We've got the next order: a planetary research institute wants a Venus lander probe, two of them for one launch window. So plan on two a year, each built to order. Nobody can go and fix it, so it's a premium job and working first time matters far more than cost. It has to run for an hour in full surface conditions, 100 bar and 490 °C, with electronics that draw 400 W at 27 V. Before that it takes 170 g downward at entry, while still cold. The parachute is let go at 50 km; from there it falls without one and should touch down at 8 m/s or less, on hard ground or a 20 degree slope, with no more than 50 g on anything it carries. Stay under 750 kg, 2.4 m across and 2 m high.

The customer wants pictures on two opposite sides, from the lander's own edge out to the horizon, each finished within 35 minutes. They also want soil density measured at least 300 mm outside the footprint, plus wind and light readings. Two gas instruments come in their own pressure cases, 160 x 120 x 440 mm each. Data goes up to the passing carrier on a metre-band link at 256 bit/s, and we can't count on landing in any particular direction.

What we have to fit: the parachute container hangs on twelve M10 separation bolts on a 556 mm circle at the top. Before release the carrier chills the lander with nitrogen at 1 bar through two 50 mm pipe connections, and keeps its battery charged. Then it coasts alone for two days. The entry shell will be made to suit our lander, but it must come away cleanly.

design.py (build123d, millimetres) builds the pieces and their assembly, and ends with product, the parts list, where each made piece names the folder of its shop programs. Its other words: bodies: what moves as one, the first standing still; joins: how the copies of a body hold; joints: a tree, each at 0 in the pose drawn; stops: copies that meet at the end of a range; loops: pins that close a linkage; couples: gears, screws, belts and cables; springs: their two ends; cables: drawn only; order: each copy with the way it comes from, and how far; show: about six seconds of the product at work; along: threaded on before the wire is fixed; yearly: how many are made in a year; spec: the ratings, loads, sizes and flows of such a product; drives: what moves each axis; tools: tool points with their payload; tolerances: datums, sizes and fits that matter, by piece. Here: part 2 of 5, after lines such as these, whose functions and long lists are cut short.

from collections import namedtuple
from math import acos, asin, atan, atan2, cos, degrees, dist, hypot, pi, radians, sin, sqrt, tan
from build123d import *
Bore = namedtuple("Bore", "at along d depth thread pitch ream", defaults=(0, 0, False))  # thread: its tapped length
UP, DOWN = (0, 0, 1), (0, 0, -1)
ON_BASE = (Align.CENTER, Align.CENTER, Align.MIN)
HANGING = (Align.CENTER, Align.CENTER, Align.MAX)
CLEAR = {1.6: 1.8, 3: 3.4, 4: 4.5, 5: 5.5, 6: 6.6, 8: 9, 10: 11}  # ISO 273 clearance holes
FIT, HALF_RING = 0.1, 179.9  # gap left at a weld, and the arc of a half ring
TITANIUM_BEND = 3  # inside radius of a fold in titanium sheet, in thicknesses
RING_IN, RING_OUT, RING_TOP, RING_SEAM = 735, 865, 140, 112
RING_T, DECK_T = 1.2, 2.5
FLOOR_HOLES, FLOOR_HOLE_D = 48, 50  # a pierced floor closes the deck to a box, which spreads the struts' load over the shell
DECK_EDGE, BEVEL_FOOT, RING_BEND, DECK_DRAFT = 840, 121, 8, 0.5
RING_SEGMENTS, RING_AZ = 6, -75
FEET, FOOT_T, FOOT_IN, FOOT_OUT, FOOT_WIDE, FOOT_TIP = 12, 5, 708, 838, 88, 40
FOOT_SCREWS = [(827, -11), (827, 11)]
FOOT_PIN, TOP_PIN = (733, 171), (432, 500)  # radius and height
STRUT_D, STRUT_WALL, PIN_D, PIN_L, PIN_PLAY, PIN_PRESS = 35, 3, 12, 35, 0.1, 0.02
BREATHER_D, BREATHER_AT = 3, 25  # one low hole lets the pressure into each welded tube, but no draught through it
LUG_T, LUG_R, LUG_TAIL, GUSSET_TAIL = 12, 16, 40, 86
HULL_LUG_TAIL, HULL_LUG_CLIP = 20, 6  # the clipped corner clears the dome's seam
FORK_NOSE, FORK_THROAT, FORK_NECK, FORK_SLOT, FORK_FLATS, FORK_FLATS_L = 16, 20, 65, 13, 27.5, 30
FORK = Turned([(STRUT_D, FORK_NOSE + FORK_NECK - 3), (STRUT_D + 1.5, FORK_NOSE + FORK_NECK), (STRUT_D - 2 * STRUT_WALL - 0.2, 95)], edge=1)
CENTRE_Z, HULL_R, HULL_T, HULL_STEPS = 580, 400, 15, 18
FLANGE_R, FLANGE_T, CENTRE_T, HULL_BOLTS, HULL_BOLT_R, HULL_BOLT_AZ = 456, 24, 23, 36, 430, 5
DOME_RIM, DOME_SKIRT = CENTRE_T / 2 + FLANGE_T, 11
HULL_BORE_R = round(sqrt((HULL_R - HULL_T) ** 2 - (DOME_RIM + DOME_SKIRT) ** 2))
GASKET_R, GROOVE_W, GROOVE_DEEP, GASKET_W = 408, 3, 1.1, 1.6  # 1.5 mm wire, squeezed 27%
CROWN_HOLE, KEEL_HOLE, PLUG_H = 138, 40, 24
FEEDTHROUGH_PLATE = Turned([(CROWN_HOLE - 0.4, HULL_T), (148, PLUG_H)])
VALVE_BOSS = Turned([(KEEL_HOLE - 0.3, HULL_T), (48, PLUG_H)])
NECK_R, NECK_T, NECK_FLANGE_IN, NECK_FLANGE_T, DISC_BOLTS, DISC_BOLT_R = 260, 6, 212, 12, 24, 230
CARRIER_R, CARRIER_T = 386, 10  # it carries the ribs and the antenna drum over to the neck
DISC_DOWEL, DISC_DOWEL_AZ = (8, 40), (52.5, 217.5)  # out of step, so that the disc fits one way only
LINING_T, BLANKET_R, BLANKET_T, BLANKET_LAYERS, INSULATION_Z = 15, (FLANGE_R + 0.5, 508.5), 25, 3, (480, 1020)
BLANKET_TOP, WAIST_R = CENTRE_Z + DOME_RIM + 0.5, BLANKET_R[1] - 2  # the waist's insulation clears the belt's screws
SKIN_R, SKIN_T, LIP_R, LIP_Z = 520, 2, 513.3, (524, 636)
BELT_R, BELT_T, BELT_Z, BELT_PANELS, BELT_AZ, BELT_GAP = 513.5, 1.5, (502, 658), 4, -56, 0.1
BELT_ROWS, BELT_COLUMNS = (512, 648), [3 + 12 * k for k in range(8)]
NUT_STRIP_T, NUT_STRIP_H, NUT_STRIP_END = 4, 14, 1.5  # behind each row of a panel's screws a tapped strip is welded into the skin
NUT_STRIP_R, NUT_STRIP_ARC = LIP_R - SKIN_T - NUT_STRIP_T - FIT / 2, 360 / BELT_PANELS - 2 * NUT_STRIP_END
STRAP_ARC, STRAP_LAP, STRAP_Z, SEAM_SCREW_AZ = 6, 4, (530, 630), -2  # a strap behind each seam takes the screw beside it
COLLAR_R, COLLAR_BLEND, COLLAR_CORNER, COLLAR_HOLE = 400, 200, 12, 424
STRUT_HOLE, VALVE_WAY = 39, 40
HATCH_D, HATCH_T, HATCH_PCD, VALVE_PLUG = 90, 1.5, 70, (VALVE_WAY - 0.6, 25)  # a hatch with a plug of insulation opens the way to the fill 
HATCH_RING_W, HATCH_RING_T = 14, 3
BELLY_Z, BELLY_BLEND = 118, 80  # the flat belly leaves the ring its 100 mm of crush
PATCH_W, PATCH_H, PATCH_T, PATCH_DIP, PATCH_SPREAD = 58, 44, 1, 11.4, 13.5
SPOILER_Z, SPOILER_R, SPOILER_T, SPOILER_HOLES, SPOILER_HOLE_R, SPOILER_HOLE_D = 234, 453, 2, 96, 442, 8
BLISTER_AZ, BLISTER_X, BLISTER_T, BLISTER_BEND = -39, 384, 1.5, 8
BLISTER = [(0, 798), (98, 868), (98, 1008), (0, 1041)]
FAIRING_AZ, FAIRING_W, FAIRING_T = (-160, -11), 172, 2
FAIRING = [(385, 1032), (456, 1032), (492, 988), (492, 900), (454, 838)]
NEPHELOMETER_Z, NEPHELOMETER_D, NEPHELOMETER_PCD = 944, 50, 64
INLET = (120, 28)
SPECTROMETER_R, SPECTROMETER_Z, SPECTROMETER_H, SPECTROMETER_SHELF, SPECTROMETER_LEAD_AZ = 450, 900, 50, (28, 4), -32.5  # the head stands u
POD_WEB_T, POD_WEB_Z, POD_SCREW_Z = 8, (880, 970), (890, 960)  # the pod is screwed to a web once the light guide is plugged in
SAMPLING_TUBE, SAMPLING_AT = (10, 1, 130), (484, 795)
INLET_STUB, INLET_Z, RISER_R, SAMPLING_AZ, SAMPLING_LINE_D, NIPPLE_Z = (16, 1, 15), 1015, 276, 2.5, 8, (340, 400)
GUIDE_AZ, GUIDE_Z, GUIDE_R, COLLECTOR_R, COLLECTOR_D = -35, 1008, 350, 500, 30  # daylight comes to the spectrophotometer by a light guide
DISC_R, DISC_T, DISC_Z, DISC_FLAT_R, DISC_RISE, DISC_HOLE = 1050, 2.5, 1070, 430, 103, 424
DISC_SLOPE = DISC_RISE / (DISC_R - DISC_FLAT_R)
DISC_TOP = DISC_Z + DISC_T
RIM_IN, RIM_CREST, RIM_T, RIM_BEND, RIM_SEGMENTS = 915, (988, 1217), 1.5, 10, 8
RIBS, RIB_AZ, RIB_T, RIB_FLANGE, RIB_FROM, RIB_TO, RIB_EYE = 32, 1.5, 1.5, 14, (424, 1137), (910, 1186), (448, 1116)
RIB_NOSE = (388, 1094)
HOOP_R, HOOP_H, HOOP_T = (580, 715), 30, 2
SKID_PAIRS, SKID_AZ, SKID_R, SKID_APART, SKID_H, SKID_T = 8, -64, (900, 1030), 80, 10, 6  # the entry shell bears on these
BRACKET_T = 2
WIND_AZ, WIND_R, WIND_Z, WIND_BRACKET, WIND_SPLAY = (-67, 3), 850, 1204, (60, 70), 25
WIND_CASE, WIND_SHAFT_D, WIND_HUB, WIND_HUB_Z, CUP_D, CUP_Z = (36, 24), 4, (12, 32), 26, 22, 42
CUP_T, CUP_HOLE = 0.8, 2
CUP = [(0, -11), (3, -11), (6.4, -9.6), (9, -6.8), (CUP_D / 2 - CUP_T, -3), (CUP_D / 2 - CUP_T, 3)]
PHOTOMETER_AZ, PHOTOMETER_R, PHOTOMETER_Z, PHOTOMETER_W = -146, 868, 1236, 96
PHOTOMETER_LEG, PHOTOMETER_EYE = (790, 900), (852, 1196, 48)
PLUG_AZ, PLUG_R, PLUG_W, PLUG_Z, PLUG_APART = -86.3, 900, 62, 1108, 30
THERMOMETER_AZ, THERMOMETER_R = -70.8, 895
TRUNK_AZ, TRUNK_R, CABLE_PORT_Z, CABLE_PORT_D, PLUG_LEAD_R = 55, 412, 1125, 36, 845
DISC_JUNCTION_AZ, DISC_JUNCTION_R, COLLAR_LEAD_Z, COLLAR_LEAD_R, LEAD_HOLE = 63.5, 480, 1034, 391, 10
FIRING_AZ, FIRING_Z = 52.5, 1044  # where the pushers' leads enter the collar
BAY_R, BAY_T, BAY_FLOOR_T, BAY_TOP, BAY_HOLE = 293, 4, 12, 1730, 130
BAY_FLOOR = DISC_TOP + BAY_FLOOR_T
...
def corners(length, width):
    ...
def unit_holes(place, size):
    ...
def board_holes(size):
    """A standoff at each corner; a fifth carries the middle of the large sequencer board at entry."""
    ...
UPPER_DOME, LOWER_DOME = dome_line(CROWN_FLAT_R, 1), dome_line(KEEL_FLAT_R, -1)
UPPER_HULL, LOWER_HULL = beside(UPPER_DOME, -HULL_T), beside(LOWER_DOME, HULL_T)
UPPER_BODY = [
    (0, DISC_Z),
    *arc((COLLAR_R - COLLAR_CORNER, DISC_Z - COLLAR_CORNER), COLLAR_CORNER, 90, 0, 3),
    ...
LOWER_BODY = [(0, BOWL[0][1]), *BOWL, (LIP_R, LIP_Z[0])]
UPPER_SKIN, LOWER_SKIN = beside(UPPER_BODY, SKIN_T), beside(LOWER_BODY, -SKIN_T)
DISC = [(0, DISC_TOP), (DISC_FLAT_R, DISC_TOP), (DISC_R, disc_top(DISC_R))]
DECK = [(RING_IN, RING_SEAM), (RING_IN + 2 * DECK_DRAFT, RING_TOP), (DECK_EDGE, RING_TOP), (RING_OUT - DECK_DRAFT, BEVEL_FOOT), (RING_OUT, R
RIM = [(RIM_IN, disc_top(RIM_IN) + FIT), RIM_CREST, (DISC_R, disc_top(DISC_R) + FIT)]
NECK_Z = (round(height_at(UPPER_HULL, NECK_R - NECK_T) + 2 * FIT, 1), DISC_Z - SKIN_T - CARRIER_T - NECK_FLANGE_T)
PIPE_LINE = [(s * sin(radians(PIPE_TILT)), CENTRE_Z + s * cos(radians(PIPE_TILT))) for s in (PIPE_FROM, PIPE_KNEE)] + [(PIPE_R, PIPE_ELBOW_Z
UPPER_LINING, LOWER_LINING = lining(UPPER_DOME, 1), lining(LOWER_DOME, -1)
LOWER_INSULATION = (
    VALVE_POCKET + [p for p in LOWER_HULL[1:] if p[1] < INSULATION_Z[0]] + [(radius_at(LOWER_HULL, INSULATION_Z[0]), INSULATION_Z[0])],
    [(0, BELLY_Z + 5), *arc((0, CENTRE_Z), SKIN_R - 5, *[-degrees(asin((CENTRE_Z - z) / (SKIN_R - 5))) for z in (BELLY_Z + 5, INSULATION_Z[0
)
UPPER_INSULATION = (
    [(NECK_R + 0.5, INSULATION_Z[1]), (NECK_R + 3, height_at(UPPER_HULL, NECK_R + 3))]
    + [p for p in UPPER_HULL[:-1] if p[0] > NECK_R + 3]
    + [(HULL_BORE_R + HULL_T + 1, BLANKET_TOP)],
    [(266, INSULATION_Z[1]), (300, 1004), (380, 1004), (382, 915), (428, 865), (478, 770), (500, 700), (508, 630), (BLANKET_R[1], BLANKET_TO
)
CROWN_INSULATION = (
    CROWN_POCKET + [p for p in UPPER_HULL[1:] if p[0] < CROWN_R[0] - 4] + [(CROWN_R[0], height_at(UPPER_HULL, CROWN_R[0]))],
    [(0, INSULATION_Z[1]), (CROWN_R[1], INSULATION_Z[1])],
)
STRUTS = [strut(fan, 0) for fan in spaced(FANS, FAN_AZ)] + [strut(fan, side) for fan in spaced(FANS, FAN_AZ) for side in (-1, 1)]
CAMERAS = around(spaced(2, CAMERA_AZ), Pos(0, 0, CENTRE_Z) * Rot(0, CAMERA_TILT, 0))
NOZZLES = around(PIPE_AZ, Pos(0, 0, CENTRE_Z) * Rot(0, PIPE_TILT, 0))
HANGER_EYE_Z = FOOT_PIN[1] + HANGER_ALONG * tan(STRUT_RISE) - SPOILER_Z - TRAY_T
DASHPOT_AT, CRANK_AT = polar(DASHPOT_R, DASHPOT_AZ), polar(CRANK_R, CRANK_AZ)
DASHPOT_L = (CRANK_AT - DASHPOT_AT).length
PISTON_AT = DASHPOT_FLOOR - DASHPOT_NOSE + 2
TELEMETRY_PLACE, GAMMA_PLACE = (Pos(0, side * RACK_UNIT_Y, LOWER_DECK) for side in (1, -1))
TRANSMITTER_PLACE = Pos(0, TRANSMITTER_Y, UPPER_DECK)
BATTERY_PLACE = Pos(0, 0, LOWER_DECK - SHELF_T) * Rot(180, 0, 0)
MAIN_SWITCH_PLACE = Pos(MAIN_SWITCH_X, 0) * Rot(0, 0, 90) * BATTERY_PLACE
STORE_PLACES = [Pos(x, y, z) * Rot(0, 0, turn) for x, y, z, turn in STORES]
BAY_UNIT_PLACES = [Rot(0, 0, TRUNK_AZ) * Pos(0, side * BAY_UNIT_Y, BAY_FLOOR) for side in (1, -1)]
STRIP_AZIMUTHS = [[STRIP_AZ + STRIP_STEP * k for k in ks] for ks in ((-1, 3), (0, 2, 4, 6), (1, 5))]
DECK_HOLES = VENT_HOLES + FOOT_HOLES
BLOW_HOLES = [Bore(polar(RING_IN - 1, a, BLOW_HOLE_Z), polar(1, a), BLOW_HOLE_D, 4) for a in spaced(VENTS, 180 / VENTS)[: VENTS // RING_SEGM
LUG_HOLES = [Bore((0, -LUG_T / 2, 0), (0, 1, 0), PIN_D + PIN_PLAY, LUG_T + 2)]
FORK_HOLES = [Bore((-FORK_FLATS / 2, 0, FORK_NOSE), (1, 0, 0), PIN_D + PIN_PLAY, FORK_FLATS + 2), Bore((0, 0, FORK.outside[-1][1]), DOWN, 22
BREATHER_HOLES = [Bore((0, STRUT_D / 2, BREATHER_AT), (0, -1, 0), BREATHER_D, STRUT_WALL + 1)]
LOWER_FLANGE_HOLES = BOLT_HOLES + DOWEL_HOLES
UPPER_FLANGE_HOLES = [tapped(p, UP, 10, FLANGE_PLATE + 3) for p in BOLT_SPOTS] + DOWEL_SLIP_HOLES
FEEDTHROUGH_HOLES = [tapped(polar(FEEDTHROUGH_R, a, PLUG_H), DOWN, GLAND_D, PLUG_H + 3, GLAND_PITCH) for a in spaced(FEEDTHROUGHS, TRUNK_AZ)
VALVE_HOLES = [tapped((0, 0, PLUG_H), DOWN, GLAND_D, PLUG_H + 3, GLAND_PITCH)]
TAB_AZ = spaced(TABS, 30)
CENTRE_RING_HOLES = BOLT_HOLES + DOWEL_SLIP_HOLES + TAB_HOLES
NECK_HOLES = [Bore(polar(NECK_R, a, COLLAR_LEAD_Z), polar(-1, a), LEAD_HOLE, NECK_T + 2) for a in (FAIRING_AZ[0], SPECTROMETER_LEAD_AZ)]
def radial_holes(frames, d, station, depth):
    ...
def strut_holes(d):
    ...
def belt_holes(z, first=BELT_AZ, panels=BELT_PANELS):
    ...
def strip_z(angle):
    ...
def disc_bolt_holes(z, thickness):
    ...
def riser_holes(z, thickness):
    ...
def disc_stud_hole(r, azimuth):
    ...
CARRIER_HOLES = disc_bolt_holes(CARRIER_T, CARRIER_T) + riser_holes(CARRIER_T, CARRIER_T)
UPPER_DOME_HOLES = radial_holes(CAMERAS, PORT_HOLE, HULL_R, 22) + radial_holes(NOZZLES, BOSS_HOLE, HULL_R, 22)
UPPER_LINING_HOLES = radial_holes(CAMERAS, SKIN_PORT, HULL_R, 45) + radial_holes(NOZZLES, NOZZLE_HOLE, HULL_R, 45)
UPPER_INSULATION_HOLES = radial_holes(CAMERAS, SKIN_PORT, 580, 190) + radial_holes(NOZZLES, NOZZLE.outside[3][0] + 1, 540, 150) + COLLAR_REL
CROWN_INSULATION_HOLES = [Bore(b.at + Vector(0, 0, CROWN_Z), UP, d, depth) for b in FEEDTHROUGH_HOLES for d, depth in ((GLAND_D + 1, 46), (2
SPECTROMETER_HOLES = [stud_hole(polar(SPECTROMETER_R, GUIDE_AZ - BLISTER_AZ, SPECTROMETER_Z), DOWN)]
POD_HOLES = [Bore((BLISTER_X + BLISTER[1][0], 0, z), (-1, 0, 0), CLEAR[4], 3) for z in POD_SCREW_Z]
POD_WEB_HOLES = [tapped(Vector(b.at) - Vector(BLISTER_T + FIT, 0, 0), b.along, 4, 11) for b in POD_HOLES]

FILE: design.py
UPPER_SKIN_HOLES = [
    *radial_holes(CAMERAS, SKIN_PORT, 580, 80),
    *radial_holes(NOZZLES, NOZZLE_HOLE, 540, 40),
    *belt_holes(BELT_ROWS[1]),
    *disc_bolt_holes(DISC_Z, SKIN_T),
    *riser_holes(DISC_Z, SKIN_T),
    *[Bore(polar(COLLAR_R, a, z), polar(-1, a), d, 4) for a, z, d in ((FAIRING_AZ[1], INLET_Z, INLET_STUB[0]), (SAMPLING_AZ, INLET_Z, 9), (GUIDE_AZ, GUIDE_Z, LEAD_HOLE))],
    *[Bore(polar(COLLAR_R, a, z), polar(-1, a), d, 4) for a, z, d in ((SPECTROMETER_LEAD_AZ, GUIDE_Z, LEAD_HOLE), (FIRING_AZ, FIRING_Z, 14))],
    Bore(polar(COLLAR_R + 8, FAIRING_AZ[0], NEPHELOMETER_Z), polar(-1, FAIRING_AZ[0]), 2 * LEAD_HOLE, 12),
]
HATCH_RING_HOLES = [tapped(polar(HATCH_PCD / 2, a), UP, 4, HATCH_RING_T + 2) for a in spaced(3)]
HATCH_HOLES = [Bore(b.at + Vector(0, 0, BELLY_Z), UP, CLEAR[4], SKIN_T + 2) for b in HATCH_RING_HOLES]
NUT_STRIP_HOLES = [tapped(polar(NUT_STRIP_R + NUT_STRIP_T, c - NUT_STRIP_END), polar(-1, c - NUT_STRIP_END), 4, NUT_STRIP_T + 2) for c in BELT_COLUMNS]
LOWER_SKIN_HOLES = strut_holes(STRUT_HOLE) + belt_holes(BELT_ROWS[0]) + HATCH_HOLES
LOWER_INSULATION_HOLES = strut_holes(STRUT_D + 2) + [Bore((0, 0, BELLY_Z), UP, VALVE_WAY, 45)] + [b._replace(d=8, depth=8) for b in HATCH_HOLES]
BELT_LIFT = BELT_R + BELT_T - LIP_R
STRAP_HOLES = [weld_nut_hole(polar(BELT_R, STRAP_LAP + SEAM_SCREW_AZ, CENTRE_Z), polar(-1, STRAP_LAP + SEAM_SCREW_AZ))]
SEAM_HOLES = [Bore(polar(BELT_R + BELT_T, a, CENTRE_Z), polar(-1, a), CLEAR[4], 3) for a in (360 / BELT_PANELS + SEAM_SCREW_AZ,)]
BELT_HOLES = passing([b for z in BELT_ROWS for b in belt_holes(z, 0, 1)], BELT_LIFT, 4) + SEAM_HOLES
SPOILER_STUD = [stud_hole(polar(JUNCTION_R, JUNCTION_AZ), UP)]
NEPHELOMETER_HOLES = [weld_nut_hole((FAIRING[2][0], y * NEPHELOMETER_PCD / 2, NEPHELOMETER_Z), (-1, 0, 0)) for y in (-1, 1)]
NECK_FLANGE_HOLES = [tapped(polar(DISC_BOLT_R, a, NECK_FLANGE_T), DOWN, 8, NECK_FLANGE_T + 3) for a in spaced(DISC_BOLTS)]
NECK_FLANGE_HOLES += [Bore(polar(DISC_BOLT_R, a, NECK_FLANGE_T), DOWN, DISC_DOWEL[0] - PIN_PRESS, NECK_FLANGE_T + 2, ream=True) for a in DISC_DOWEL_AZ]
THERMOMETER_HOLE = stud_hole(polar(THERMOMETER_R, THERMOMETER_AZ, disc_under(THERMOMETER_R)), polar(-DISC_SLOPE, THERMOMETER_AZ, 1).normalized())
DISC_JUNCTION_HOLE, COLLECTOR_HOLE = disc_stud_hole(DISC_JUNCTION_R, DISC_JUNCTION_AZ), disc_stud_hole(COLLECTOR_R, GUIDE_AZ)
DISC_HOLES = [
    *disc_bolt_holes(DISC_TOP, DISC_T),
    *[Bore(polar(PIPE_R, a, disc_top(PIPE_R) + 6), DOWN, PIPE_D + 4, 16) for a in PIPE_AZ],
    Bore(polar(TRUNK_R, TRUNK_AZ, DISC_TOP), DOWN, 25, 5),
    Bore(polar(PLUG_LEAD_R, PLUG_AZ, disc_top(PLUG_LEAD_R) + 3), DOWN, 16, 10),
    THERMOMETER_HOLE,
    DISC_JUNCTION_HOLE,
    COLLECTOR_HOLE,
    *riser_holes(DISC_TOP, DISC_T),
]
UNION_NUT_HOLES, PIPE_FLANGE_HOLES = ([Bore(polar(piece.outside[-1][0] / 2, a, 13), polar(-1, a), *HOOK_HOLE) for a in spaced(4, 45)] for piece in (UNION_NUT, PIPE_FLANGE))
WIND_BRACKET_HOLES = [stud_hole((WIND_R, 0, WIND_Z), DOWN)]
PHOTOMETER_HOLES = [stud_hole((PHOTOMETER_R, 0, PHOTOMETER_Z), DOWN)]
PLUG_HOLES = [stud_hole((PLUG_R, y * PLUG_APART / 2, PLUG_Z), (-1, 0, 0)) for y in (-1, 1)]
BAY_FLOOR_HOLES = [b for place in BAY_UNIT_PLACES for b in unit_holes(Pos(0, 0, -DISC_TOP) * place, BAY_UNIT)]
LID_SCREW_HOLES = [tapped(polar(LID_BOLT_R, a, 0), DOWN, 6, BAY_FLANGE_T + 2) for a in spaced(LID_BOLTS)]
BAY_FLANGE_HOLES = LID_SCREW_HOLES + [tapped(polar(HARD_POINT_R, a, 0), DOWN, 10, BAY_FLANGE_T + 3) for a in spaced(LID_BOLTS, 180 / LID_BOLTS)]
FEED_AZ, FEED_Z = TRUNK_AZ, strip_z((TRUNK_AZ - STRIP_AZIMUTHS[2][1]) % 360) + STRIP_W / 2
BAY_WALL_HOLES = [Bore(polar(BAY_R, a, z), polar(-1, a), d, 8) for a, z, d in ((TRUNK_AZ, CABLE_PORT_Z, CABLE_PORT_D), (FEED_AZ, FEED_Z, 14))]
SPACER_AZ = spaced(SPACERS, STRIP_AZ)
DRUM_SCREW_HOLES = [Bore(polar(DRUM_R - DRUM_T - 1, a, z), polar(1, a), CLEAR[4], DRUM_T + 2) for a in SPACER_AZ for z in SPACER_SCREW_Z]
DRUM_HOLES = DRUM_SCREW_HOLES + [Bore(polar(DRUM_R, TRUNK_AZ, CABLE_PORT_Z), polar(-1, TRUNK_AZ), CABLE_PORT_D, 6)]
ANTENNA_SCREW_R = 352
SPACER_HOLES = [  # of the even and of the odd spacers
    [
        *[tapped((DRUM_R, 0, z), (1, 0, 0), 4, 16) for z in SPACER_SCREW_Z],
        *[tapped((SPACER_R, 0, strip_z(a) + STRIP_W / 2), (-1, 0, 0), 3, 10) for a in STRIP_SCREWS[first::2]],
        tapped((ANTENNA_SCREW_R, 0, SPACER_TOP), DOWN, 4, 12),
    ]
    for first in (0, 1)
]
ANTENNA_RING_HOLES = [Bore(polar(ANTENNA_SCREW_R, a), UP, CLEAR[4], ANTENNA_RING_T + 1) for a in spaced(SPACERS, 180 / SPACERS)[: SPACERS // 2]]
STRIP_HOLES = [[Bore(polar(ANTENNA_R + STRIP_T, a, strip_z(a) + STRIP_W / 2), polar(-1, a), CLEAR[3], 4) for a in STRIP_SCREWS if a > start] for start in STRIP_STARTS]
TRAY_HOLES = [tapped(Vector(TRAY_X, y) + polar((d + flange) / 4, a), UP, 4, TRAY_T + 2) for y, d, flange in (ACCELEROMETER, BAROMETER) for a in TRAY_SCREW_AZ]
BEAM_HOLES = [stud_hole((TRAY_X + BEAM_T, -2, 228), (-1, 0, 0))]
HANGER_HOLES = [Bore((0, -HANGER[1] / 2, HANGER_EYE_Z), (0, 1, 0), CLEAR[6], HANGER[1] + 1)]
HANGER_PAD_HOLES = [tapped((0, 0, HANGER_PAD[2]), DOWN, 6, HANGER_PAD[2] + 2)]
LAMP_HOLES = [weld_nut_hole(polar(LAMP_PCD / 2, a), DOWN) for a in spaced(3)]
SENSOR_PLATE_HOLES = [stud_hole((SADDLE_H + SENSOR_PLATE_T, 0, 0), (-1, 0, 0))]
WIND_HUB_HOLES = [Bore((0, 0, 0), UP, WIND_SHAFT_D + 0.02, WIND_HUB[1] + 2, ream=True), tapped((0, -WIND_HUB[0] / 2, 4), (0, 1, 0), 3, 5)]

# Holes of the cameras
HOUSING_SCREW_HOLES = [tapped(polar(PORT_PCD / 2, a), UP, 5, 10) for a in spaced(3, 90)]
PORT_SCREW_HOLES = [Bore(polar(PORT_PCD / 2, a), UP, CLEAR[5], PORT_L + 1) for a in PORT_SCREW_AZ]
PORT_HOLES = HOUSING_SCREW_HOLES + PORT_SCREW_HOLES
GEAR_SCREW_HOLES = [tapped(polar(PORT_PCD / 2, a), UP, 4, 8) for a in GEAR_SCREW_AZ]
GEAR_DOWEL_SPOTS = [polar(GEAR_DOWEL_R, a) for a in spaced(2)] + [Vector(x, PAN_MOTOR_Y - CHASSIS_T / 2) for x in MOTOR_DOWEL_X]
HOUSING_HOLES = [
    *[Bore(b.at, UP, CLEAR[5], PORT_AT - HOUSING_AT + 1) for b in HOUSING_SCREW_HOLES],
    *[Bore(polar(PORT_PCD / 2, a, PORT_AT - HOUSING_AT), DOWN, 9.2, 6) for a in PORT_SCREW_AZ],  # room for the port screws' heads
    *[Bore(p, UP, GEAR_DOWEL[0] - PIN_PRESS, 8, ream=True) for p in GEAR_DOWEL_SPOTS[:2]],
    *GEAR_SCREW_HOLES,
]
CAP_SCREW_HOLES = [tapped(polar(CAP_PCD / 2, a, TUBE_L), DOWN, 5, 10) for a in CAP_SCREW_AZ]
WINDOW_TUBE_HOLES = [
    *CAP_SCREW_HOLES,
    *[tapped(polar(PORT_PCD / 2, a, PORT_PILOT[1]), UP, 5, 10.5) for a in PORT_SCREW_AZ],
    tapped((PUSHER_X, 0, PUSHER_AT - WINDOW_TUBE_AT), (-1, 0, 0), 8, 12),
]
WINDOW_CAP_HOLES = [Bore(polar(CAP_PCD / 2, a, z), along, CLEAR[5], CAP_H / 2 + 1) for z, along in ((CAP_H, DOWN), (0, UP)) for a in CAP_SCREW_AZ]
WINDOW_CAP_HOLES += [tapped((0, 0, CONE_AT - WINDOW_CAP_AT), DOWN, 5, 11)]
COVER_HOLES = [Bore((COVER_R + SHELL_T, 0, PUSHER_AT), (-1, 0, 0), CLEAR[4], 4)]
PILLAR_SPOTS = [polar(PILLAR_R, a) for a in spaced(3, 60)]
PILLAR_HOLES = [Bore(p, UP, CLEAR[4], CHASSIS_T + 1) for p in PILLAR_SPOTS]
GEAR_PLATE_HOLES = [
    *PILLAR_HOLES,
    *[Bore((x, PAN_MOTOR_Y - CHASSIS_T / 2, 0), UP, CLEAR[3], CHASSIS_T + 1) for x in MOTOR_PLATE_X],
    *[Bore(b.at, UP, CLEAR[4], CHASSIS_T + 1) for b in GEAR_SCREW_HOLES],
    *[Bore(p, UP, GEAR_DOWEL[0] + 0.02, CHASSIS_T + 2, ream=True) for p in GEAR_DOWEL_SPOTS],
]
PLATE_EDGE_HOLES = [tapped((x - WORM_X, GEAR_PLATE_AT - WORM_AT, CHASSIS_T / 2), (0, -1, 0), 3, 5.5) for x in MOTOR_PLATE_X]
PAN_MOTOR_HOLES = [Bore((x, y, CHASSIS_T), DOWN, CLEAR[3], CHASSIS_T + 1) for x, y in corners(PAN_MOTOR_PITCH, PAN_MOTOR_PITCH)]
MOTOR_DOWEL_HOLES = [Bore((x - WORM_X, GEAR_PLATE_AT - WORM_AT, CHASSIS_T / 2), (0, -1, 0), GEAR_DOWEL[0] - PIN_PRESS, 6.8, ream=True) for x in MOTOR_DOWEL_X]
MOTOR_PLATE_HOLES = PLATE_EDGE_HOLES + MOTOR_DOWEL_HOLES + PAN_MOTOR_HOLES + [Bore((0, 0, 0), UP, PAN_PILOT + 0.03, CHASSIS_T + 2, ream=True)]
DETECTOR_HOLES = [tapped(polar(DETECTOR_PCD / 2, a), UP, 3, 8) for a in spaced(2)]
BASE_HOLES = DETECTOR_HOLES + PILLAR_HOLES + [tapped((0, y, 0), UP, 8, 9, 1) for y in (-SWITCH_Y, SWITCH_Y)]
BRACKET_SCREW_HOLES = [tapped((0, y, 0), UP, 3, 8) for y in (-SCAN_SCREW_Y, SCAN_SCREW_Y)]
SPINDLE_PIN_HOLES, PERISCOPE_HOLES = (
    [Bore(polar(SPINDLE.outside[1][0] / 2, a, PERISCOPE_PIN_AT - station), polar(-1, a), PERISCOPE_PIN[0] - PIN_PRESS, 7, ream=True) for a in spaced(2, 90)]
    for station in (SPINDLE_AT, PERISCOPE_AT)
)
SPINDLE_HOLES = BRACKET_SCREW_HOLES + [Bore((-LEVER, 0, 0), UP, ROD_D + 0.1, 17)] + SPINDLE_PIN_HOLES

HEAD_HOLES = [
    Bore((0, 0, HEAD_FLOOR), DOWN, LENS[0] + 0.1, HEAD_AT + HEAD_FLOOR - CORRECTOR_AT),
    Bore((-LEVER, 0, HEAD_FLOOR), DOWN, ROD_D + 0.1, 12),
    Bore((-LEVER, 0, HEAD_SOCKET), UP, ROD_D + 1, 13),
    Bore((0, -HEAD.outside[0][0] / 2, PIVOT_AT - HEAD_AT), (0, 1, 0), PIVOT_D - 0.01, 30, ream=True),
]
HOLDER_HOLES = [Bore((0, -HOLDER_W / 2, 0), (0, 1, 0), PIVOT_D + 0.03, HOLDER_W + 1, ream=True), Bore((-LEVER - 0.06, -HOLDER_W / 2, 0), (0, 1, 0), ROD_D + 0.05, HOLDER_W + 1)]
SCAN_MOTOR_HOLES = [Bore((SCAN_X + BRACKET_T, y * SCAN_MOTOR_APART / 2, CAM_AT - SPINDLE_AT), (-1, 0, 0), CLEAR[1.6], 3) for y in (-1, 1)]
SCAN_BRACKET_HOLES = [
    *[Bore((SCAN_X, y, CAM_AT - SPINDLE_AT), (1, 0, 0), d, 3) for y, d in ((-SCAN_MOTOR_APART / 2, CLEAR[1.6]), (0, 4.2), (SCAN_MOTOR_APART / 2, CLEAR[1.6]))],
    *[Bore((x, y, 0), DOWN, d, 3) for x, y, d in ((0, 0, 11), (-LEVER, 0, 3), (0, -SCAN_SCREW_Y, CLEAR[3]), (0, SCAN_SCREW_Y, CLEAR[3]))],
    tapped((SCAN_X, 0, CAM_AT + INDEX_RISE - SPINDLE_AT), (1, 0, 0), 4, BRACKET_T + 1, 0.5),
]
CAM_HOLES = [Bore((-CAM_THROW, 0, 0), UP, 3.02, CAM_L + 2, ream=True), tapped((CAM_D / 2, 0, CAM_SCREW_Z), (-1, 0, 0), 3, 9.5)]
YOKE_HOLES = [Bore((0, 0, YOKE_Z[1]), DOWN, ROD_D + 0.1, 10)]
WORM_HOLES = [tapped((-WORM.outside[1][0] / 2, 0, WORM_SCREW_Z), (1, 0, 0), 3, 4.5)]
WHEEL_HOLES = [tapped((WHEEL.outside[1][0] / 2, 0, WHEEL_SCREW_Z), (-1, 0, 0), 3, 6)]

# Holes of the rack and the probe hinge
STORE_HOLES = [tapped(spot(p, x, 0, 0), DOWN, 6, 14) for p in STORE_PLACES for x in (-STORE_EAR, STORE_EAR)]
BATTERY_HOLES = unit_holes(BATTERY_PLACE, BATTERY) + unit_holes(MAIN_SWITCH_PLACE, MAIN_SWITCH)
LOWER_UNIT_HOLES = unit_holes(TELEMETRY_PLACE, RACK_UNIT) + unit_holes(GAMMA_PLACE, RACK_UNIT) + STORE_HOLES[:6]
UPPER_UNIT_HOLES = unit_holes(TRANSMITTER_PLACE, TRANSMITTER) + STORE_HOLES[6:]
FAN_HOLES = [tapped((x, y, UPPER_DECK), DOWN, 4, 10) for x, y in corners(FAN_PITCH, FAN_PITCH)]
DUCT_SCREW_HOLES = [tapped(polar(DUCT_PCD / 2, a, UPPER_DECK), DOWN, 4, 10) for a in (20, 160, 200, 340)]
BOARDS = [(SEQUENCER, SEQUENCER_AT)] + [(DRIVE_BOARD, at) for at in DRIVE_BOARD_AT]
STANDOFF_HOLES = [tapped((at[0] + x, at[1] + y, UPPER_DECK), DOWN, 3, 8) for size, at in BOARDS for x, y in board_holes(size)]
CONTROL_SCREWS = corners(CONTROL[0] + 24, CONTROL[1] - 30)
CONTROL_HOLES = [tapped((CONTROL_AT[0] + x, CONTROL_AT[1] + y, UPPER_DECK), DOWN, 4, 10) for x, y in CONTROL_SCREWS]
POST_HOLES = [tapped((0, 0, 0), UP, 10, 23), tapped((0, 0, POST_L), DOWN, 10, 23)]
UPPER_POST_HOLES = [Bore(polar(POST_R, a, UPPER_DECK), DOWN, CLEAR[10], SHELF_T + 1) for a in TAB_AZ]
LOWER_POST_HOLES = [Bore(polar(POST_R, a, LOWER_DECK - SHELF_T), UP, CLEAR[10], SHELF_T + 1) for a in TAB_AZ]
SHELF_BOLT_HOLES = [Bore(polar(TAB_R, a, UPPER_DECK), DOWN, 10, SHELF_T + 1) for a in TAB_AZ]  # wide, so that the shelf can grow on its isolators
UPPER_SHELF_HOLES = UPPER_POST_HOLES + SHELF_BOLT_HOLES + UPPER_UNIT_HOLES + FAN_HOLES + DUCT_SCREW_HOLES + STANDOFF_HOLES + CONTROL_HOLES
LOWER_SHELF_HOLES = LOWER_POST_HOLES + LOWER_UNIT_HOLES + BATTERY_HOLES
HARNESS_WAYS = [(HARNESS_X, -HARNESS_Y), (HARNESS_X, HARNESS_Y)]
EXCHANGER_HOLES = [clinch_hole(polar(EXCHANGER_PCD / 2, sum(PIPE_AZ) / 2 - CAMERA_AZ + a, DUCT[0][1] + DUCT_T), DOWN) for a in spaced(3, 60)]
DUCT_HOLES = EXCHANGER_HOLES + [Bore((b.at.X, b.at.Y, DUCT_T), DOWN, CLEAR[4], 4) for b in DUCT_SCREW_HOLES] + [Bore(GROMMET_AT, (0, -1, 0), GROMMET_HOLE, 6)]
FILL_HOLES = [tapped((0, 0, STORE_LID_T), DOWN, 6, STORE_LID_T + 2)]
STOP_HOLES = [Bore(polar(PEG_R, STOP_AZ), UP, PEG_D - PIN_PRESS, CHEEK_T + 2, ream=True)]
CHEEK_HOLES = STOP_HOLES + [Bore((0, 0, 0), UP, PIN_D - PIN_PRESS, CHEEK_T + 2, ream=True), stud_hole(polar(LATCH_R, ARM_STOWED, CHEEK_T), DOWN)]
QUADRANT_HOLES = [Bore(polar(PEG_R, SPRING_PEG_AZ), UP, PEG_D - PIN_PRESS, QUADRANT_T + 2, ream=True), Bore(polar(LATCH_R, ARM_STOWED), UP, LATCH_D + 0.2, QUADRANT_T + 2)]
ARM_HOLES = [Bore((0, ARM_D / 2, BREATHER_AT), (0, -1, 0), BREATHER_D, ARM_WALL + 1)]
ARM_PLUG_HOLES = [
    tapped((0, 0, SWIVEL_AT - ARM_PLUG_AT), DOWN, 10, 27),
    Bore((0, ROLL_PEG_R, SWIVEL_AT - ARM_PLUG_AT), DOWN, ROLL_PEG[0] - PIN_PRESS, ROLL_PEG_IN + 1, ream=True),
]
COLLAR_HOLES = [tapped((COLLAR_D / 2, 0, 0), (-1, 0, 0), 5, 10), Bore((SWIVEL_L / 2, PROBE_DROP, 0), (-1, 0, 0), SWIVEL_D + 0.2, SWIVEL_L + 1)]
DASHPOT_HOLES, DASHPOT_PISTON_HOLES = ([Bore((-DASHPOT_EYE / 2, 0, z), (1, 0, 0), DASHPOT_PIVOT[0] + 0.2, DASHPOT_EYE + 1)] for z in (DASHPOT_NOSE, DASHPOT_L - PISTON_AT))
DASHPOT_BRACKET_HOLES, CRANK_HOLES = ([tapped(p, UP, 6, QUADRANT_T + 2)] for p in (DASHPOT_AT, CRANK_AT))
QUADRANT_HOLES += CRANK_HOLES


# Shapes that several pieces share


def turned_piece(sizes, holes=()):
    with BuildPart() as piece:
        revolve(half_section(sizes), Axis.Z)
        if holes:
            add(drilled(holes), mode=Mode.SUBTRACT)
    return piece.part


def spun_piece(mandrel, thickness, centre_hole, holes=()):
    """Sheet spun over a mandrel that opens upward or downward."""
    with BuildPart() as piece:
        revolve(wall(mandrel, thickness if mandrel[-1][1] > mandrel[0][1] else -thickness), Axis.Z)
        with Locations((0, 0, mandrel[0][1])):
            Cylinder(centre_hole / 2, 3 * thickness, mode=Mode.SUBTRACT)
        if holes:
            add(drilled(holes), mode=Mode.SUBTRACT)
    return piece.part


def rolled_piece(radius, thickness, heights, angle=360, holes=()):
    with BuildPart() as piece:
        revolve(band(radius, thickness, *heights), Axis.Z, angle)
        if holes:
            add(drilled(holes), mode=Mode.SUBTRACT)
    return piece.part


def flat_ring(inner, outer, thickness, holes=()):
    with BuildPart() as piece:
        with BuildSketch():
            Circle(outer)
            Circle(inner, mode=Mode.SUBTRACT)
        extrude(amount=thickness)
        if holes:
            add(drilled(holes), mode=Mode.SUBTRACT)
    return piece.part


def tube(diameter, thickness, length, holes=()):
    return flat_ring(diameter / 2 - thickness, diameter / 2, length, holes)


def moulded_piece(faces, holes=()):
    with BuildPart() as piece:
        revolve(outline(faces[0] + faces[1][::-1]), Axis.Z)
        if holes:
            add(drilled(holes), mode=Mode.SUBTRACT)
    return piece.part


def lug(root, tail):
    """An eye for a strut pin; its welded edge lies at height root and runs outward to tail."""
    with BuildPart() as piece:
        with BuildSketch(Plane.XZ):
            Circle(LUG_R)
            add(outline([(-LUG_R, 0), (-LUG_R, root), (tail, root), (tail, root * 0.85), (LUG_R, 0)], Plane.XY))
        extrude(amount=LUG_T / 2, both=True)
        add(drilled(LUG_HOLES), mode=Mode.SUBTRACT)
    return piece.part


# Landing ring and struts


def trough(inset, top):
    """Section of the ring's lower half, inset from its outside."""
    radius = (RING_OUT - RING_IN) / 2
    with BuildSketch(Plane.XZ) as section:
        with BuildLine():
            Polyline((RING_IN + inset, radius), (RING_IN + inset, top), (RING_OUT - inset, top), (RING_OUT - inset, radius))
            ThreePointArc((RING_OUT - inset, radius), (RING_IN + radius, inset), (RING_IN + inset, radius))
        make_face()
    return section.sketch


def make_ring_shell():
    with BuildPart() as shell:
        revolve(trough(0, RING_SEAM) - trough(RING_T, RING_TOP), Axis.Z, 360 / RING_SEGMENTS - 0.01)
        add(drilled(BLOW_HOLES), mode=Mode.SUBTRACT)
    return shell.part


def make_ring_deck():
    with BuildPart() as deck:
        revolve(wall(run_on(DECK, 0.5), DECK_T, RING_BEND) & band(0, DISC_R, RING_SEAM, CENTRE_Z), Axis.Z, 360 / RING_SEGMENTS - 0.01)
        add(drilled(DECK_HOLES), mode=Mode.SUBTRACT)
    return deck.part


def make_ring_floor():
    inset = DECK_T + 2 * FIT
    with BuildPart() as floor:
        revolve(band(RING_IN + inset, RING_OUT - RING_IN - 2 * inset, 0, DECK_T), Axis.Z, 360 / RING_SEGMENTS - 0.01)
        with Locations([polar((RING_IN + RING_OUT) / 2, a, DECK_T) for a in spaced(FLOOR_HOLES, 180 / FLOOR_HOLES)[: FLOOR_HOLES // RING_SEGMENTS]]):
            Hole(FLOOR_HOLE_D / 2)
    return floor.part


def make_foot_plate():
    with BuildPart() as plate:
        with BuildSketch() as sketch:
            half = [(FOOT_IN, FOOT_WIDE / 2), (FOOT_PIN[0], FOOT_WIDE / 2), (FOOT_PIN[0] + LUG_TAIL + 5, FOOT_TIP / 2 + 4), (FOOT_OUT, FOOT_TIP / 2)]
            Polygon(*[(x, -y) for x, y in half], *half[::-1], align=None)
            fillet(sketch.vertices(), 5)
            with Locations(FOOT_SCREWS):
                Circle(CLEAR[5] / 2, mode=Mode.SUBTRACT)
        extrude(amount=FOOT_T)
    return plate.part


def make_foot_gusset():
    return lug(RING_TOP + FOOT_T - FOOT_PIN[1], GUSSET_TAIL)


def make_foot_lug():
    return lug(RING_TOP + FOOT_T - FOOT_PIN[1], LUG_TAIL)


def hull_lug(s):
    """A gusset in the plane of its strut, with its inner edge scribed to the dome."""
    along, aside = s.top.dot(polar(1, s.heading)), max(abs(s.top.dot(polar(1, s.heading + 90))) - LUG_T / 2, 0)
    root = CENTRE_Z - DOME_RIM - TOP_PIN[1]
    heights = [-LUG_R, *[z - TOP_PIN[1] for _, z in LOWER_HULL if -LUG_R < z - TOP_PIN[1] < root - HULL_LUG_CLIP], root - HULL_LUG_CLIP]
    scribed = [(sqrt(radius_at(LOWER_HULL, TOP_PIN[1] + z) ** 2 - aside**2) - along, z) for z in heights]
    with BuildPart() as piece:
        with BuildSketch(Plane.XZ):
            Circle(LUG_R)
            add(outline([(0, -LUG_R), *scribed, (scribed[-1][0] + HULL_LUG_CLIP, root), (HULL_LUG_TAIL, root), (LUG_R, 0)], Plane.XY))
        extrude(amount=LUG_T / 2, both=True)
        add(drilled(LUG_HOLES), mode=Mode.SUBTRACT)
    return piece.part


def make_hull_lug():
    return hull_lug(STRUTS[0])


def make_diagonal_hull_lug():
    return hull_lug(STRUTS[-1])


def make_strut_fork():
    with BuildPart() as fork:
        revolve(half_section(FORK), Axis.Z)
        Box(FORK_SLOT, 2 * STRUT_D, FORK_NOSE + FORK_THROAT, align=ON_BASE, mode=Mode.SUBTRACT)
        with Locations(around(spaced(2), Pos(FORK_FLATS / 2, 0))):
            Box(STRUT_D, STRUT_D, FORK_FLATS_L, align=(Align.MIN, Align.CENTER, Align.MIN), mode=Mode.SUBTRACT)
        add(drilled(FORK_HOLES), mode=Mode.SUBTRACT)
    return fork.part


def make_radial_strut():
    return tube(STRUT_D, STRUT_WALL, span(STRUTS[0]) - 2 * FORK_NECK, BREATHER_HOLES)


def make_diagonal_strut():
    return tube(STRUT_D, STRUT_WALL, span(STRUTS[-1]) - 2 * FORK_NECK, BREATHER_HOLES)


# Pressure hull


def make_lower_dome():
    return spun_piece(LOWER_DOME, HULL_T, KEEL_HOLE)


def make_upper_dome():
    return spun_piece(UPPER_DOME, HULL_T, CROWN_HOLE, UPPER_DOME_HOLES)


def gasket_groove(face):
    """Both grooves face upward, so that each gold wire lies in its groove as the next ring comes down."""
    return band(GASKET_R - GROOVE_W / 2, GROOVE_W, face - GROOVE_DEEP, face)


def make_lower_flange():
    ring = flat_ring(HULL_BORE_R, FLANGE_R, FLANGE_T, LOWER_FLANGE_HOLES)
    with BuildPart() as flange:
        add(ring)
        revolve(gasket_groove(FLANGE_T), Axis.Z, mode=Mode.SUBTRACT)
    return flange.part


def make_upper_flange():
    return flat_ring(HULL_BORE_R, FLANGE_R, FLANGE_T, UPPER_FLANGE_HOLES)


def make_centre_ring():
    with BuildPart() as ring:
        with BuildSketch():
            Circle(FLANGE_R)
            Circle(HULL_BORE_R, mode=Mode.SUBTRACT)
            with PolarLocations(TAB_R, TABS, CAMERA_AZ + TAB_AZ[0]):
                half = [(-TAB_W / 2, TAB_W / 2), (HULL_BORE_R - TAB_R, TAB_ROOT / 2)]
                Polygon(*[(x, -y) for x, y in half], *half[::-1], align=None)
        extrude(amount=CENTRE_T)
        revolve(gasket_groove(CENTRE_T), Axis.Z, mode=Mode.SUBTRACT)
        add(drilled(CENTRE_RING_HOLES), mode=Mode.SUBTRACT)
    return ring.part


def make_feedthrough_plate():
    return turned_piece(FEEDTHROUGH_PLATE, FEEDTHROUGH_HOLES)


def make_valve_boss():
    return turned_piece(VALVE_BOSS, VALVE_HOLES)


def make_neck():
    return rolled_piece(NECK_R - NECK_T, NECK_T, NECK_Z, holes=NECK_HOLES)


def make_neck_flange():
    return flat_ring(NECK_FLANGE_IN, NECK_R, NECK_FLANGE_T, NECK_FLANGE_HOLES)


def make_disc_carrier():
    return flat_ring(NECK_FLANGE_IN, CARRIER_R, CARRIER_T, CARRIER_HOLES)


def make_upper_lining():
    return moulded_piece(UPPER_LINING, UPPER_LINING_HOLES)


def make_lower_lining():
    return moulded_piece(LOWER_LINING)


def make_upper_insulation():
    return moulded_piece(UPPER_INSULATION, UPPER_INSULATION_HOLES)


def make_lower_insulation():
    return moulded_piece(LOWER_INSULATION, LOWER_INSULATION_HOLES)


def make_crown_insulation():
    return moulded_piece(CROWN_INSULATION, CROWN_INSULATION_HOLES)


def make_waist_insulation():
    with BuildPart() as half:
        revolve(band(BLANKET_R[0], WAIST_R - BLANKET_R[0], 0, BLANKET_T), Axis.Z, 180)
    return half.part


# Skins and pods


def make_upper_skin():
    return spun_piece(UPPER_SKIN, SKIN_T, COLLAR_HOLE, UPPER_SKIN_HOLES)


def make_lower_skin():
    return spun_piece(LOWER_SKIN, SKIN_T, VALVE_WAY, LOWER_SKIN_HOLES)


def make_nut_strip():
    return rolled_piece(NUT_STRIP_R, NUT_STRIP_T, (-NUT_STRIP_H / 2, NUT_STRIP_H / 2), NUT_STRIP_ARC, NUT_STRIP_HOLES)


def make_hatch_ring():
    return flat_ring((HATCH_PCD - HATCH_RING_W) / 2, (HATCH_PCD + HATCH_RING_W) / 2, HATCH_RING_T, HATCH_RING_HOLES)


def make_valve_hatch():
    with BuildPart() as hatch:
        Cylinder(HATCH_D / 2, HATCH_T, align=ON_BASE)
        with PolarLocations(HATCH_PCD / 2, len(HATCH_HOLES)):
            Hole(CLEAR[4] / 2)
    return hatch.part


def make_hatch_insulation():
    with BuildPart() as plug:
        Cylinder(VALVE_PLUG[0] / 2, VALVE_PLUG[1], align=ON_BASE)
    return plug.part


def make_waist_panel():
    return rolled_piece(BELT_R, BELT_T, BELT_Z, 360 / BELT_PANELS - BELT_GAP, BELT_HOLES)


def make_seam_strap():
    return rolled_piece(BELT_R - BELT_T, BELT_T, STRAP_Z, STRAP_ARC, STRAP_HOLES)


def make_strut_patch():
    return rolled_piece(SKIN_R, PATCH_T, (-PATCH_H / 2, PATCH_H / 2), degrees(PATCH_W / SKIN_R))


def make_spoiler_ring():
    with BuildPart() as ring:
        with BuildSketch():
            Circle(SPOILER_R)
            Circle(round(radius_at(LOWER_BODY, SPOILER_Z) + FIT, 1), mode=Mode.SUBTRACT)
            with PolarLocations(SPOILER_HOLE_R, SPOILER_HOLES):
                Circle(SPOILER_HOLE_D / 2, mode=Mode.SUBTRACT)
        extrude(amount=SPOILER_T)
        add(drilled(SPOILER_STUD), mode=Mode.SUBTRACT)
    return ring.part


def blister_line(inset):
    line = beside([(-r, z) for r, z in BLISTER[1:2]] + BLISTER + [(-r, z) for r, z in BLISTER[2:3]], -inset)[1:-1]
    return [(0, line[0][1]), *line[1:3], (0, line[3][1])]


def blister_form(inset):
    """The spectrometer's pod: half a drum with coned ends."""
    line = blister_line(inset)
    with BuildPart() as form:
        revolve(outline(line, Plane.YZ.offset(BLISTER_X), [(p, BLISTER_BEND - inset) for p in line[1:3]]), Axis((BLISTER_X, 0, 0), DOWN), 180)
    return form.part


def make_spectrometer_pod():
    """Its edge is scribed to the collar."""
    outside, inside, line = blister_form(0), blister_form(BLISTER_T), blister_line(BLISTER_T)
    scribed = []
    for z in range(BLISTER[0][1] + 3, BLISTER[-1][1] - 1, 3):
        collar = radius_at(UPPER_BODY, z) + FIT / 2
        scribed.append((min((collar**2 + BLISTER_X**2 - radius_at(line, z) ** 2) / (2 * BLISTER_X), collar), z))
    with BuildPart() as pod:
        add(outside)
        add(inside, mode=Mode.SUBTRACT)
        extrude(outline([(0, LIP_Z[1]), (scribed[0][0], LIP_Z[1]), *scribed, (scribed[-1][0], DISC_Z), (0, DISC_Z)]), COLLAR_R, both=True, mode=Mode.SUBTRACT)
        add(drilled(POD_HOLES), mode=Mode.SUBTRACT)
    return pod.part


def make_pod_web():
    (low, high), front = POD_WEB_Z, POD_WEB_HOLES[0].at.X
    scribed = [(radius_at(UPPER_BODY, z) + FIT / 2, z) for z in (high, *[z for _, z in UPPER_BODY if low < z < high], low)]
    with BuildPart() as web:
        extrude(outline(scribed + [(front, low), (front, high)]), POD_WEB_T / 2, both=True)
        add(drilled(POD_WEB_HOLES), mode=Mode.SUBTRACT)
    return web.part


def make_spectrometer_shelf():
    """It stands out from the side of the pod's web."""
    (width, thickness), head = SPECTROMETER_SHELF, SPECTROMETER_HOLES[0].at
    with BuildPart() as plate:
        with BuildSketch(Plane.XY.offset(SPECTROMETER_Z)):
            with Locations((head.X, head.Y)):
                Circle(width / 2)
                Rectangle(width, head.Y - POD_WEB_T / 2, align=(Align.CENTER, Align.MAX))
        extrude(amount=-thickness)
        add(drilled(SPECTROMETER_HOLES), mode=Mode.SUBTRACT)
    return plate.part


def fairing_front():
    with BuildPart() as front:
        extrude(wall(FAIRING, FAIRING_T, TITANIUM_BEND * FAIRING_T), FAIRING_W / 2, both=True)
        Cylinder(COLLAR_R + FIT, DISC_Z, align=ON_BASE, rotation=(0, 0, 90), mode=Mode.SUBTRACT)
    return front.part


def make_nephelometer_fairing():
    blank = fairing_front()
    with BuildPart() as front:
        add(blank)
        with BuildSketch(Plane.YZ.offset(FAIRING[2][0])), Locations((0, NEPHELOMETER_Z)):
            Circle(NEPHELOMETER_D / 2 + 0.5)
        extrude(amount=-FAIRING_T, mode=Mode.SUBTRACT)
        add(drilled(NEPHELOMETER_HOLES), mode=Mode.SUBTRACT)
    return front.part


def make_inlet_fairing():
    blank, (x0, z0), (x1, z1) = fairing_front(), FAIRING[1], FAIRING[2]
    with BuildPart() as front:
        add(blank)
        with BuildSketch(Plane(((x0 + x1) / 2, 0, (z0 + z1) / 2), (0, 1, 0), (z0 - z1, 0, x1 - x0))):
            SlotOverall(*INLET)
        extrude(amount=-FAIRING_T, mode=Mode.SUBTRACT)
    return front.part


def make_fairing_cheek():
    heights = [FAIRING[-1][1] - 10] + [z for _, z in UPPER_BODY[::-1] if FAIRING[-1][1] - 10 < z < FAIRING[0][1]] + [FAIRING[0][1]]
    scribed = [(sqrt((radius_at(UPPER_BODY, z) + FIT) ** 2 - (FAIRING_W / 2) ** 2), z) for z in heights]
    with BuildPart() as cheek:
        extrude(outline(FAIRING[1:] + scribed, radii=[(p, (TITANIUM_BEND + 1) * FAIRING_T) for p in FAIRING[1:-1]]), FAIRING_T / 2, both=True)
    return cheek.part


def make_sampling_tube():
    return tube(*SAMPLING_TUBE)

def make_inlet_stub():
    return tube(*INLET_STUB)


# Brake disc


def make_aerobrake_disc():
    return spun_piece(DISC, DISC_T, DISC_HOLE, DISC_HOLES)


def make_disc_rim():
    with BuildPart() as rim:
        revolve(wall(run_on(RIM[::-1], 0.2), RIM_T, RIM_BEND) & band(RIM_IN, DISC_R - RIM_IN, DISC_Z, BAY_TOP), Axis.Z, 360 / RIM_SEGMENTS - 0.01)
    return rim.part


def make_disc_rib():
    start, end = (Vector(r, 0, z) for r, z in (RIB_FROM, RIB_TO))
    section = [(-RIB_T / 2, -80), (-RIB_T / 2, 0), (RIB_FLANGE, 0)]
    shoulder = start + (end - start).normalized().cross(Vector(0, -(TITANIUM_BEND + 3) * RIB_T, 0))
    with BuildPart() as rib:
        extrude(wall(section, RIB_T, TITANIUM_BEND * RIB_T, Plane(start, (0, 1, 0), end - start)), (end - start).length)
        extrude(outline([(RIB_NOSE[0], DISC_Z), RIB_NOSE, (shoulder.X, shoulder.Z), (RIB_EYE[0], DISC_Z)]), RIB_T / 2, both=True)
        with BuildSketch(Plane.XZ):
            Polygon((0, 0), (DISC_R, 0), *[(r, z + FIT / 2) for r, z in DISC[::-1]], align=None)
            with Locations([(r + HOOP_T / 2, disc_top(r)) for r in HOOP_R]):
                Rectangle(HOOP_T + 1, 2 * HOOP_H + 2)
            with Locations(RIB_EYE):
                Circle(7)
        extrude(amount=RIB_T, both=True, mode=Mode.SUBTRACT)
    return rib.part


def make_disc_skid():
    near, far = SKID_R
    sole = [(r, disc_under(r) - SKID_H) for r in (far - SKID_H / 2, near + SKID_H / 2)]
    with BuildPart() as skid:
        extrude(outline([(r, disc_under(hypot(r, (SKID_APART - SKID_T) / 2))) for r in SKID_R] + sole, radii=[(p, 3) for p in sole]), SKID_T / 2, both=True)
    return skid.part


def hoop(radius):
    foot = disc_top(radius + HOOP_T) + FIT / 2
    return rolled_piece(radius, HOOP_T, (foot, foot + HOOP_H), HALF_RING)


def make_inner_hoop():
    return hoop(HOOP_R[0])


def make_outer_hoop():
    return hoop(HOOP_R[1])


def make_camera_hood():
    """Folded from one blank, and scribed to the underside of the disc."""
    plan = [(HOOD_BACK, HOOD_W / 2), (HOOD_FRONT, HOOD_W / 2), (HOOD_FRONT, -HOOD_W / 2), (HOOD_BACK, -HOOD_W / 2)]
    fold, front, side = HOOD_FRONT - (TITANIUM_BEND + 2) * SHELL_T, HOOD_FRONT - SHELL_T, HOOD_W / 2 - SHELL_T
    corner = disc_under(hypot(fold, side))
    top = [(HOOD_FRONT, corner), (fold, corner), (sqrt(DISC_FLAT_R**2 - side**2) + 0.5, DISC_Z), (HOOD_BACK, DISC_Z)]
    with BuildPart() as hood:
        extrude(wall(plan, SHELL_T, TITANIUM_BEND * SHELL_T, Plane.XY), PIPE_TOP)
        extrude(outline([(HOOD_BACK, HOOD_FOOT[1] + 34), HOOD_FOOT, (fold, HOOD_LIP), (HOOD_FRONT, HOOD_LIP), *top]), HOOD_W, both=True, mode=Mode.INTERSECT)
        with BuildSketch(Plane.YZ.offset(front)):
            with BuildLine():
                y = sqrt(fold**2 + side**2 - front**2)
                ThreePointArc((-y, corner), (0, disc_under(front)), (y, corner))
                Polyline((y, corner), (0, PIPE_TOP), (-y, corner))
            make_face()
        extrude(amount=SHELL_T, mode=Mode.SUBTRACT)
    return hood.part


def make_wind_bracket():
    """A channel that straddles a rib."""
    near, far, y, knee = WIND_R - WIND_BRACKET[0] / 2, WIND_R + WIND_BRACKET[0] / 2, WIND_BRACKET[1] / 2, WIND_Z - (TITANIUM_BEND + 2) * BRACKET_T
    side = [(r, disc_top(hypot(r, y)) + FIT / 2) for r in (near - WIND_SPLAY, far + WIND_SPLAY)] + [(far, knee), (far, WIND_Z), (near, WIND_Z), (near, knee)]
    with BuildPart() as bracket:
        extrude(wall([(-y, DISC_Z), (-y, WIND_Z), (y, WIND_Z), (y, DISC_Z)], BRACKET_T, TITANIUM_BEND * BRACKET_T, Plane.YZ), DISC_R)
        extrude(outline(side), 2 * y, both=True, mode=Mode.INTERSECT)
        add(drilled(WIND_BRACKET_HOLES), mode=Mode.SUBTRACT)
    return bracket.part


def make_photometer_leg():
    foot = [(r, disc_top(hypot(r, PHOTOMETER_W / 2))) for r in PHOTOMETER_LEG]
    top = [(PHOTOMETER_R + side * PHOTOMETER_W / 2, PHOTOMETER_Z - BRACKET_T) for side in (1, -1)]
    with BuildPart() as leg:
        with BuildSketch(Plane.XZ):
            Polygon(*foot, *top, align=None)
            with Locations(PHOTOMETER_EYE[:2]):
                Circle(PHOTOMETER_EYE[2] / 2, mode=Mode.SUBTRACT)
        extrude(amount=BRACKET_T / 2, both=True)
    return leg.part


def make_photometer_table():
    with BuildPart() as table:
        with Locations((PHOTOMETER_R, 0, PHOTOMETER_Z)):
            Box(PHOTOMETER_W, PHOTOMETER_W, BRACKET_T, align=HANGING)
        add(drilled(PHOTOMETER_HOLES), mode=Mode.SUBTRACT)
    return table.part


def make_plug_bracket():
    line = [(PLUG_R - 32, disc_under(PLUG_R - 32)), (PLUG_R, disc_under(PLUG_R)), (PLUG_R, PLUG_Z)]
    with BuildPart() as bracket:
        extrude(wall(line, BRACKET_T, TITANIUM_BEND * BRACKET_T), PLUG_W / 2, both=True)
        with BuildSketch(Plane.YZ.offset(PLUG_R)), Locations([(side * PLUG_APART / 2, PLUG_Z) for side in (-1, 1)]):
            Circle((PLUG_W - PLUG_APART) / 2)
        extrude(amount=-BRACKET_T)
        add(drilled(PLUG_HOLES), mode=Mode.SUBTRACT)
    return bracket.part


def make_wind_hub():
    with BuildPart() as hub:
        with BuildSketch():
            RegularPolygon(WIND_HUB[0] / 2, 6, major_radius=False)
        extrude(amount=WIND_HUB[1])
        add(drilled(WIND_HUB_HOLES), mode=Mode.SUBTRACT)
    return hub.part


def make_wind_cup():
    return spun_piece(CUP, CUP_T, CUP_HOLE)


# Parachute bay and antenna


def make_bay_floor():
    return flat_ring(BAY_HOLE / 2, BAY_R + 7, BAY_FLOOR_T, BAY_FLOOR_HOLES + disc_bolt_holes(BAY_FLOOR_T, BAY_FLOOR_T) + riser_holes(BAY_FLOOR_T, BAY_FLOOR_T)[:2])


def make_bay_wall():
    return rolled_piece(BAY_R - BAY_T, BAY_T, (BAY_FLOOR, BAY_TOP), holes=BAY_WALL_HOLES)


def make_bay_flange():
    return flat_ring(*BAY_FLANGE, -BAY_FLANGE_T, BAY_FLANGE_HOLES)


def make_top_flange():
    return spun_piece(TOP_FLANGE, LID_T, LID_HOLE, passing(BAY_FLANGE_HOLES, LID_T))


def make_bay_lid():
    return spun_piece(LID, LID_T, LID_VENT, passing(BAY_FLANGE_HOLES, 2 * LID_T))


def make_antenna_drum():
    return rolled_piece(DRUM_R - DRUM_T, DRUM_T, (DISC_TOP, DRUM_TOP), holes=DRUM_HOLES)


def make_drum_cap():
    return flat_ring(BAY_R + FIT, DRUM_R - 0.3, DRUM_T)


def antenna_spacer(holes):
    with BuildPart() as spacer:
        extrude(outline(SPACER_SECTION, Plane.XY.offset(SPACER_FOOT_Z)), SPACER_TOP - SPACER_FOOT_Z)
        add(drilled(holes), mode=Mode.SUBTRACT)
    return spacer.part


def make_antenna_spacer():
    return antenna_spacer(SPACER_HOLES[0])


def make_odd_antenna_spacer():
    return antenna_spacer(SPACER_HOLES[1])


def make_antenna_ring():
    """One half of the ring that ties the spacers' tops round the bay."""
    with BuildPart() as ring:
        revolve(band(BAY_R + 1, SPACER_R - BAY_R - 1.5, 0, ANTENNA_RING_T), Axis.Z, HALF_RING)
        with Locations([polar(ANTENNA_SCREW_R, a, ANTENNA_RING_T) for a in spaced(SPACERS, 180 / SPACERS)[: SPACERS // 2]]):
            Hole(CLEAR[4] / 2)
    return ring.part


def antenna_strip(start, end, holes):
    turns = (end - start) / 360
    section = Rot(0, 0, start) * band(ANTENNA_R, STRIP_T, strip_z(start), strip_z(start) + STRIP_W)
    path = Rot(0, 0, start) * Edge.make_helix(STRIP_LEAD, STRIP_LEAD * turns, ANTENNA_R, (0, 0, strip_z(start)))
    with BuildPart() as strip:
        sweep(section, path, is_frenet=True)
        split(bisect_by=Plane.XY.offset(SPACER_TOP + ANTENNA_RING_T), keep=Keep.BOTTOM)
        add(drilled(holes), mode=Mode.SUBTRACT)
    return strip.part


def make_long_antenna_strip():
    return antenna_strip(STRIP_STARTS[0], STRIP_ENDS[0], STRIP_HOLES[0])


def make_antenna_strip():
    return antenna_strip(STRIP_STARTS[1], STRIP_ENDS[1], STRIP_HOLES[1])


def make_short_antenna_strip():
    return antenna_strip(STRIP_STARTS[2], STRIP_ENDS[2], STRIP_HOLES[2])


# Cooling pipes


def make_coolant_boss():
    return turned_piece(COOLANT_BOSS)


def make_coolant_nozzle():
    low, high = NOZZLE_FLATS_Z
    with BuildPart() as nozzle:
        revolve(half_section(NOZZLE), Axis.Z)
        with Locations(around(spaced(2, 90), Pos(NOZZLE_FLATS / 2, 0, low))):
            Box(NOZZLE_FLATS, NOZZLE_FLATS, high - low, align=(Align.MIN, Align.CENTER, Align.MIN), mode=Mode.SUBTRACT)
    return nozzle.part


def make_cooling_pipe():
    with BuildPart() as pipe:
        with BuildLine(Plane.XZ) as path:
            FilletPolyline(*PIPE_LINE, radius=PIPE_BEND)
        with BuildSketch(Plane((PIPE_R, 0, PIPE_TOP))):
            Circle(PIPE_D / 2)
            Circle(PIPE_D / 2 - PIPE_WALL, mode=Mode.SUBTRACT)
        sweep(path=path.wire())
    return pipe.part
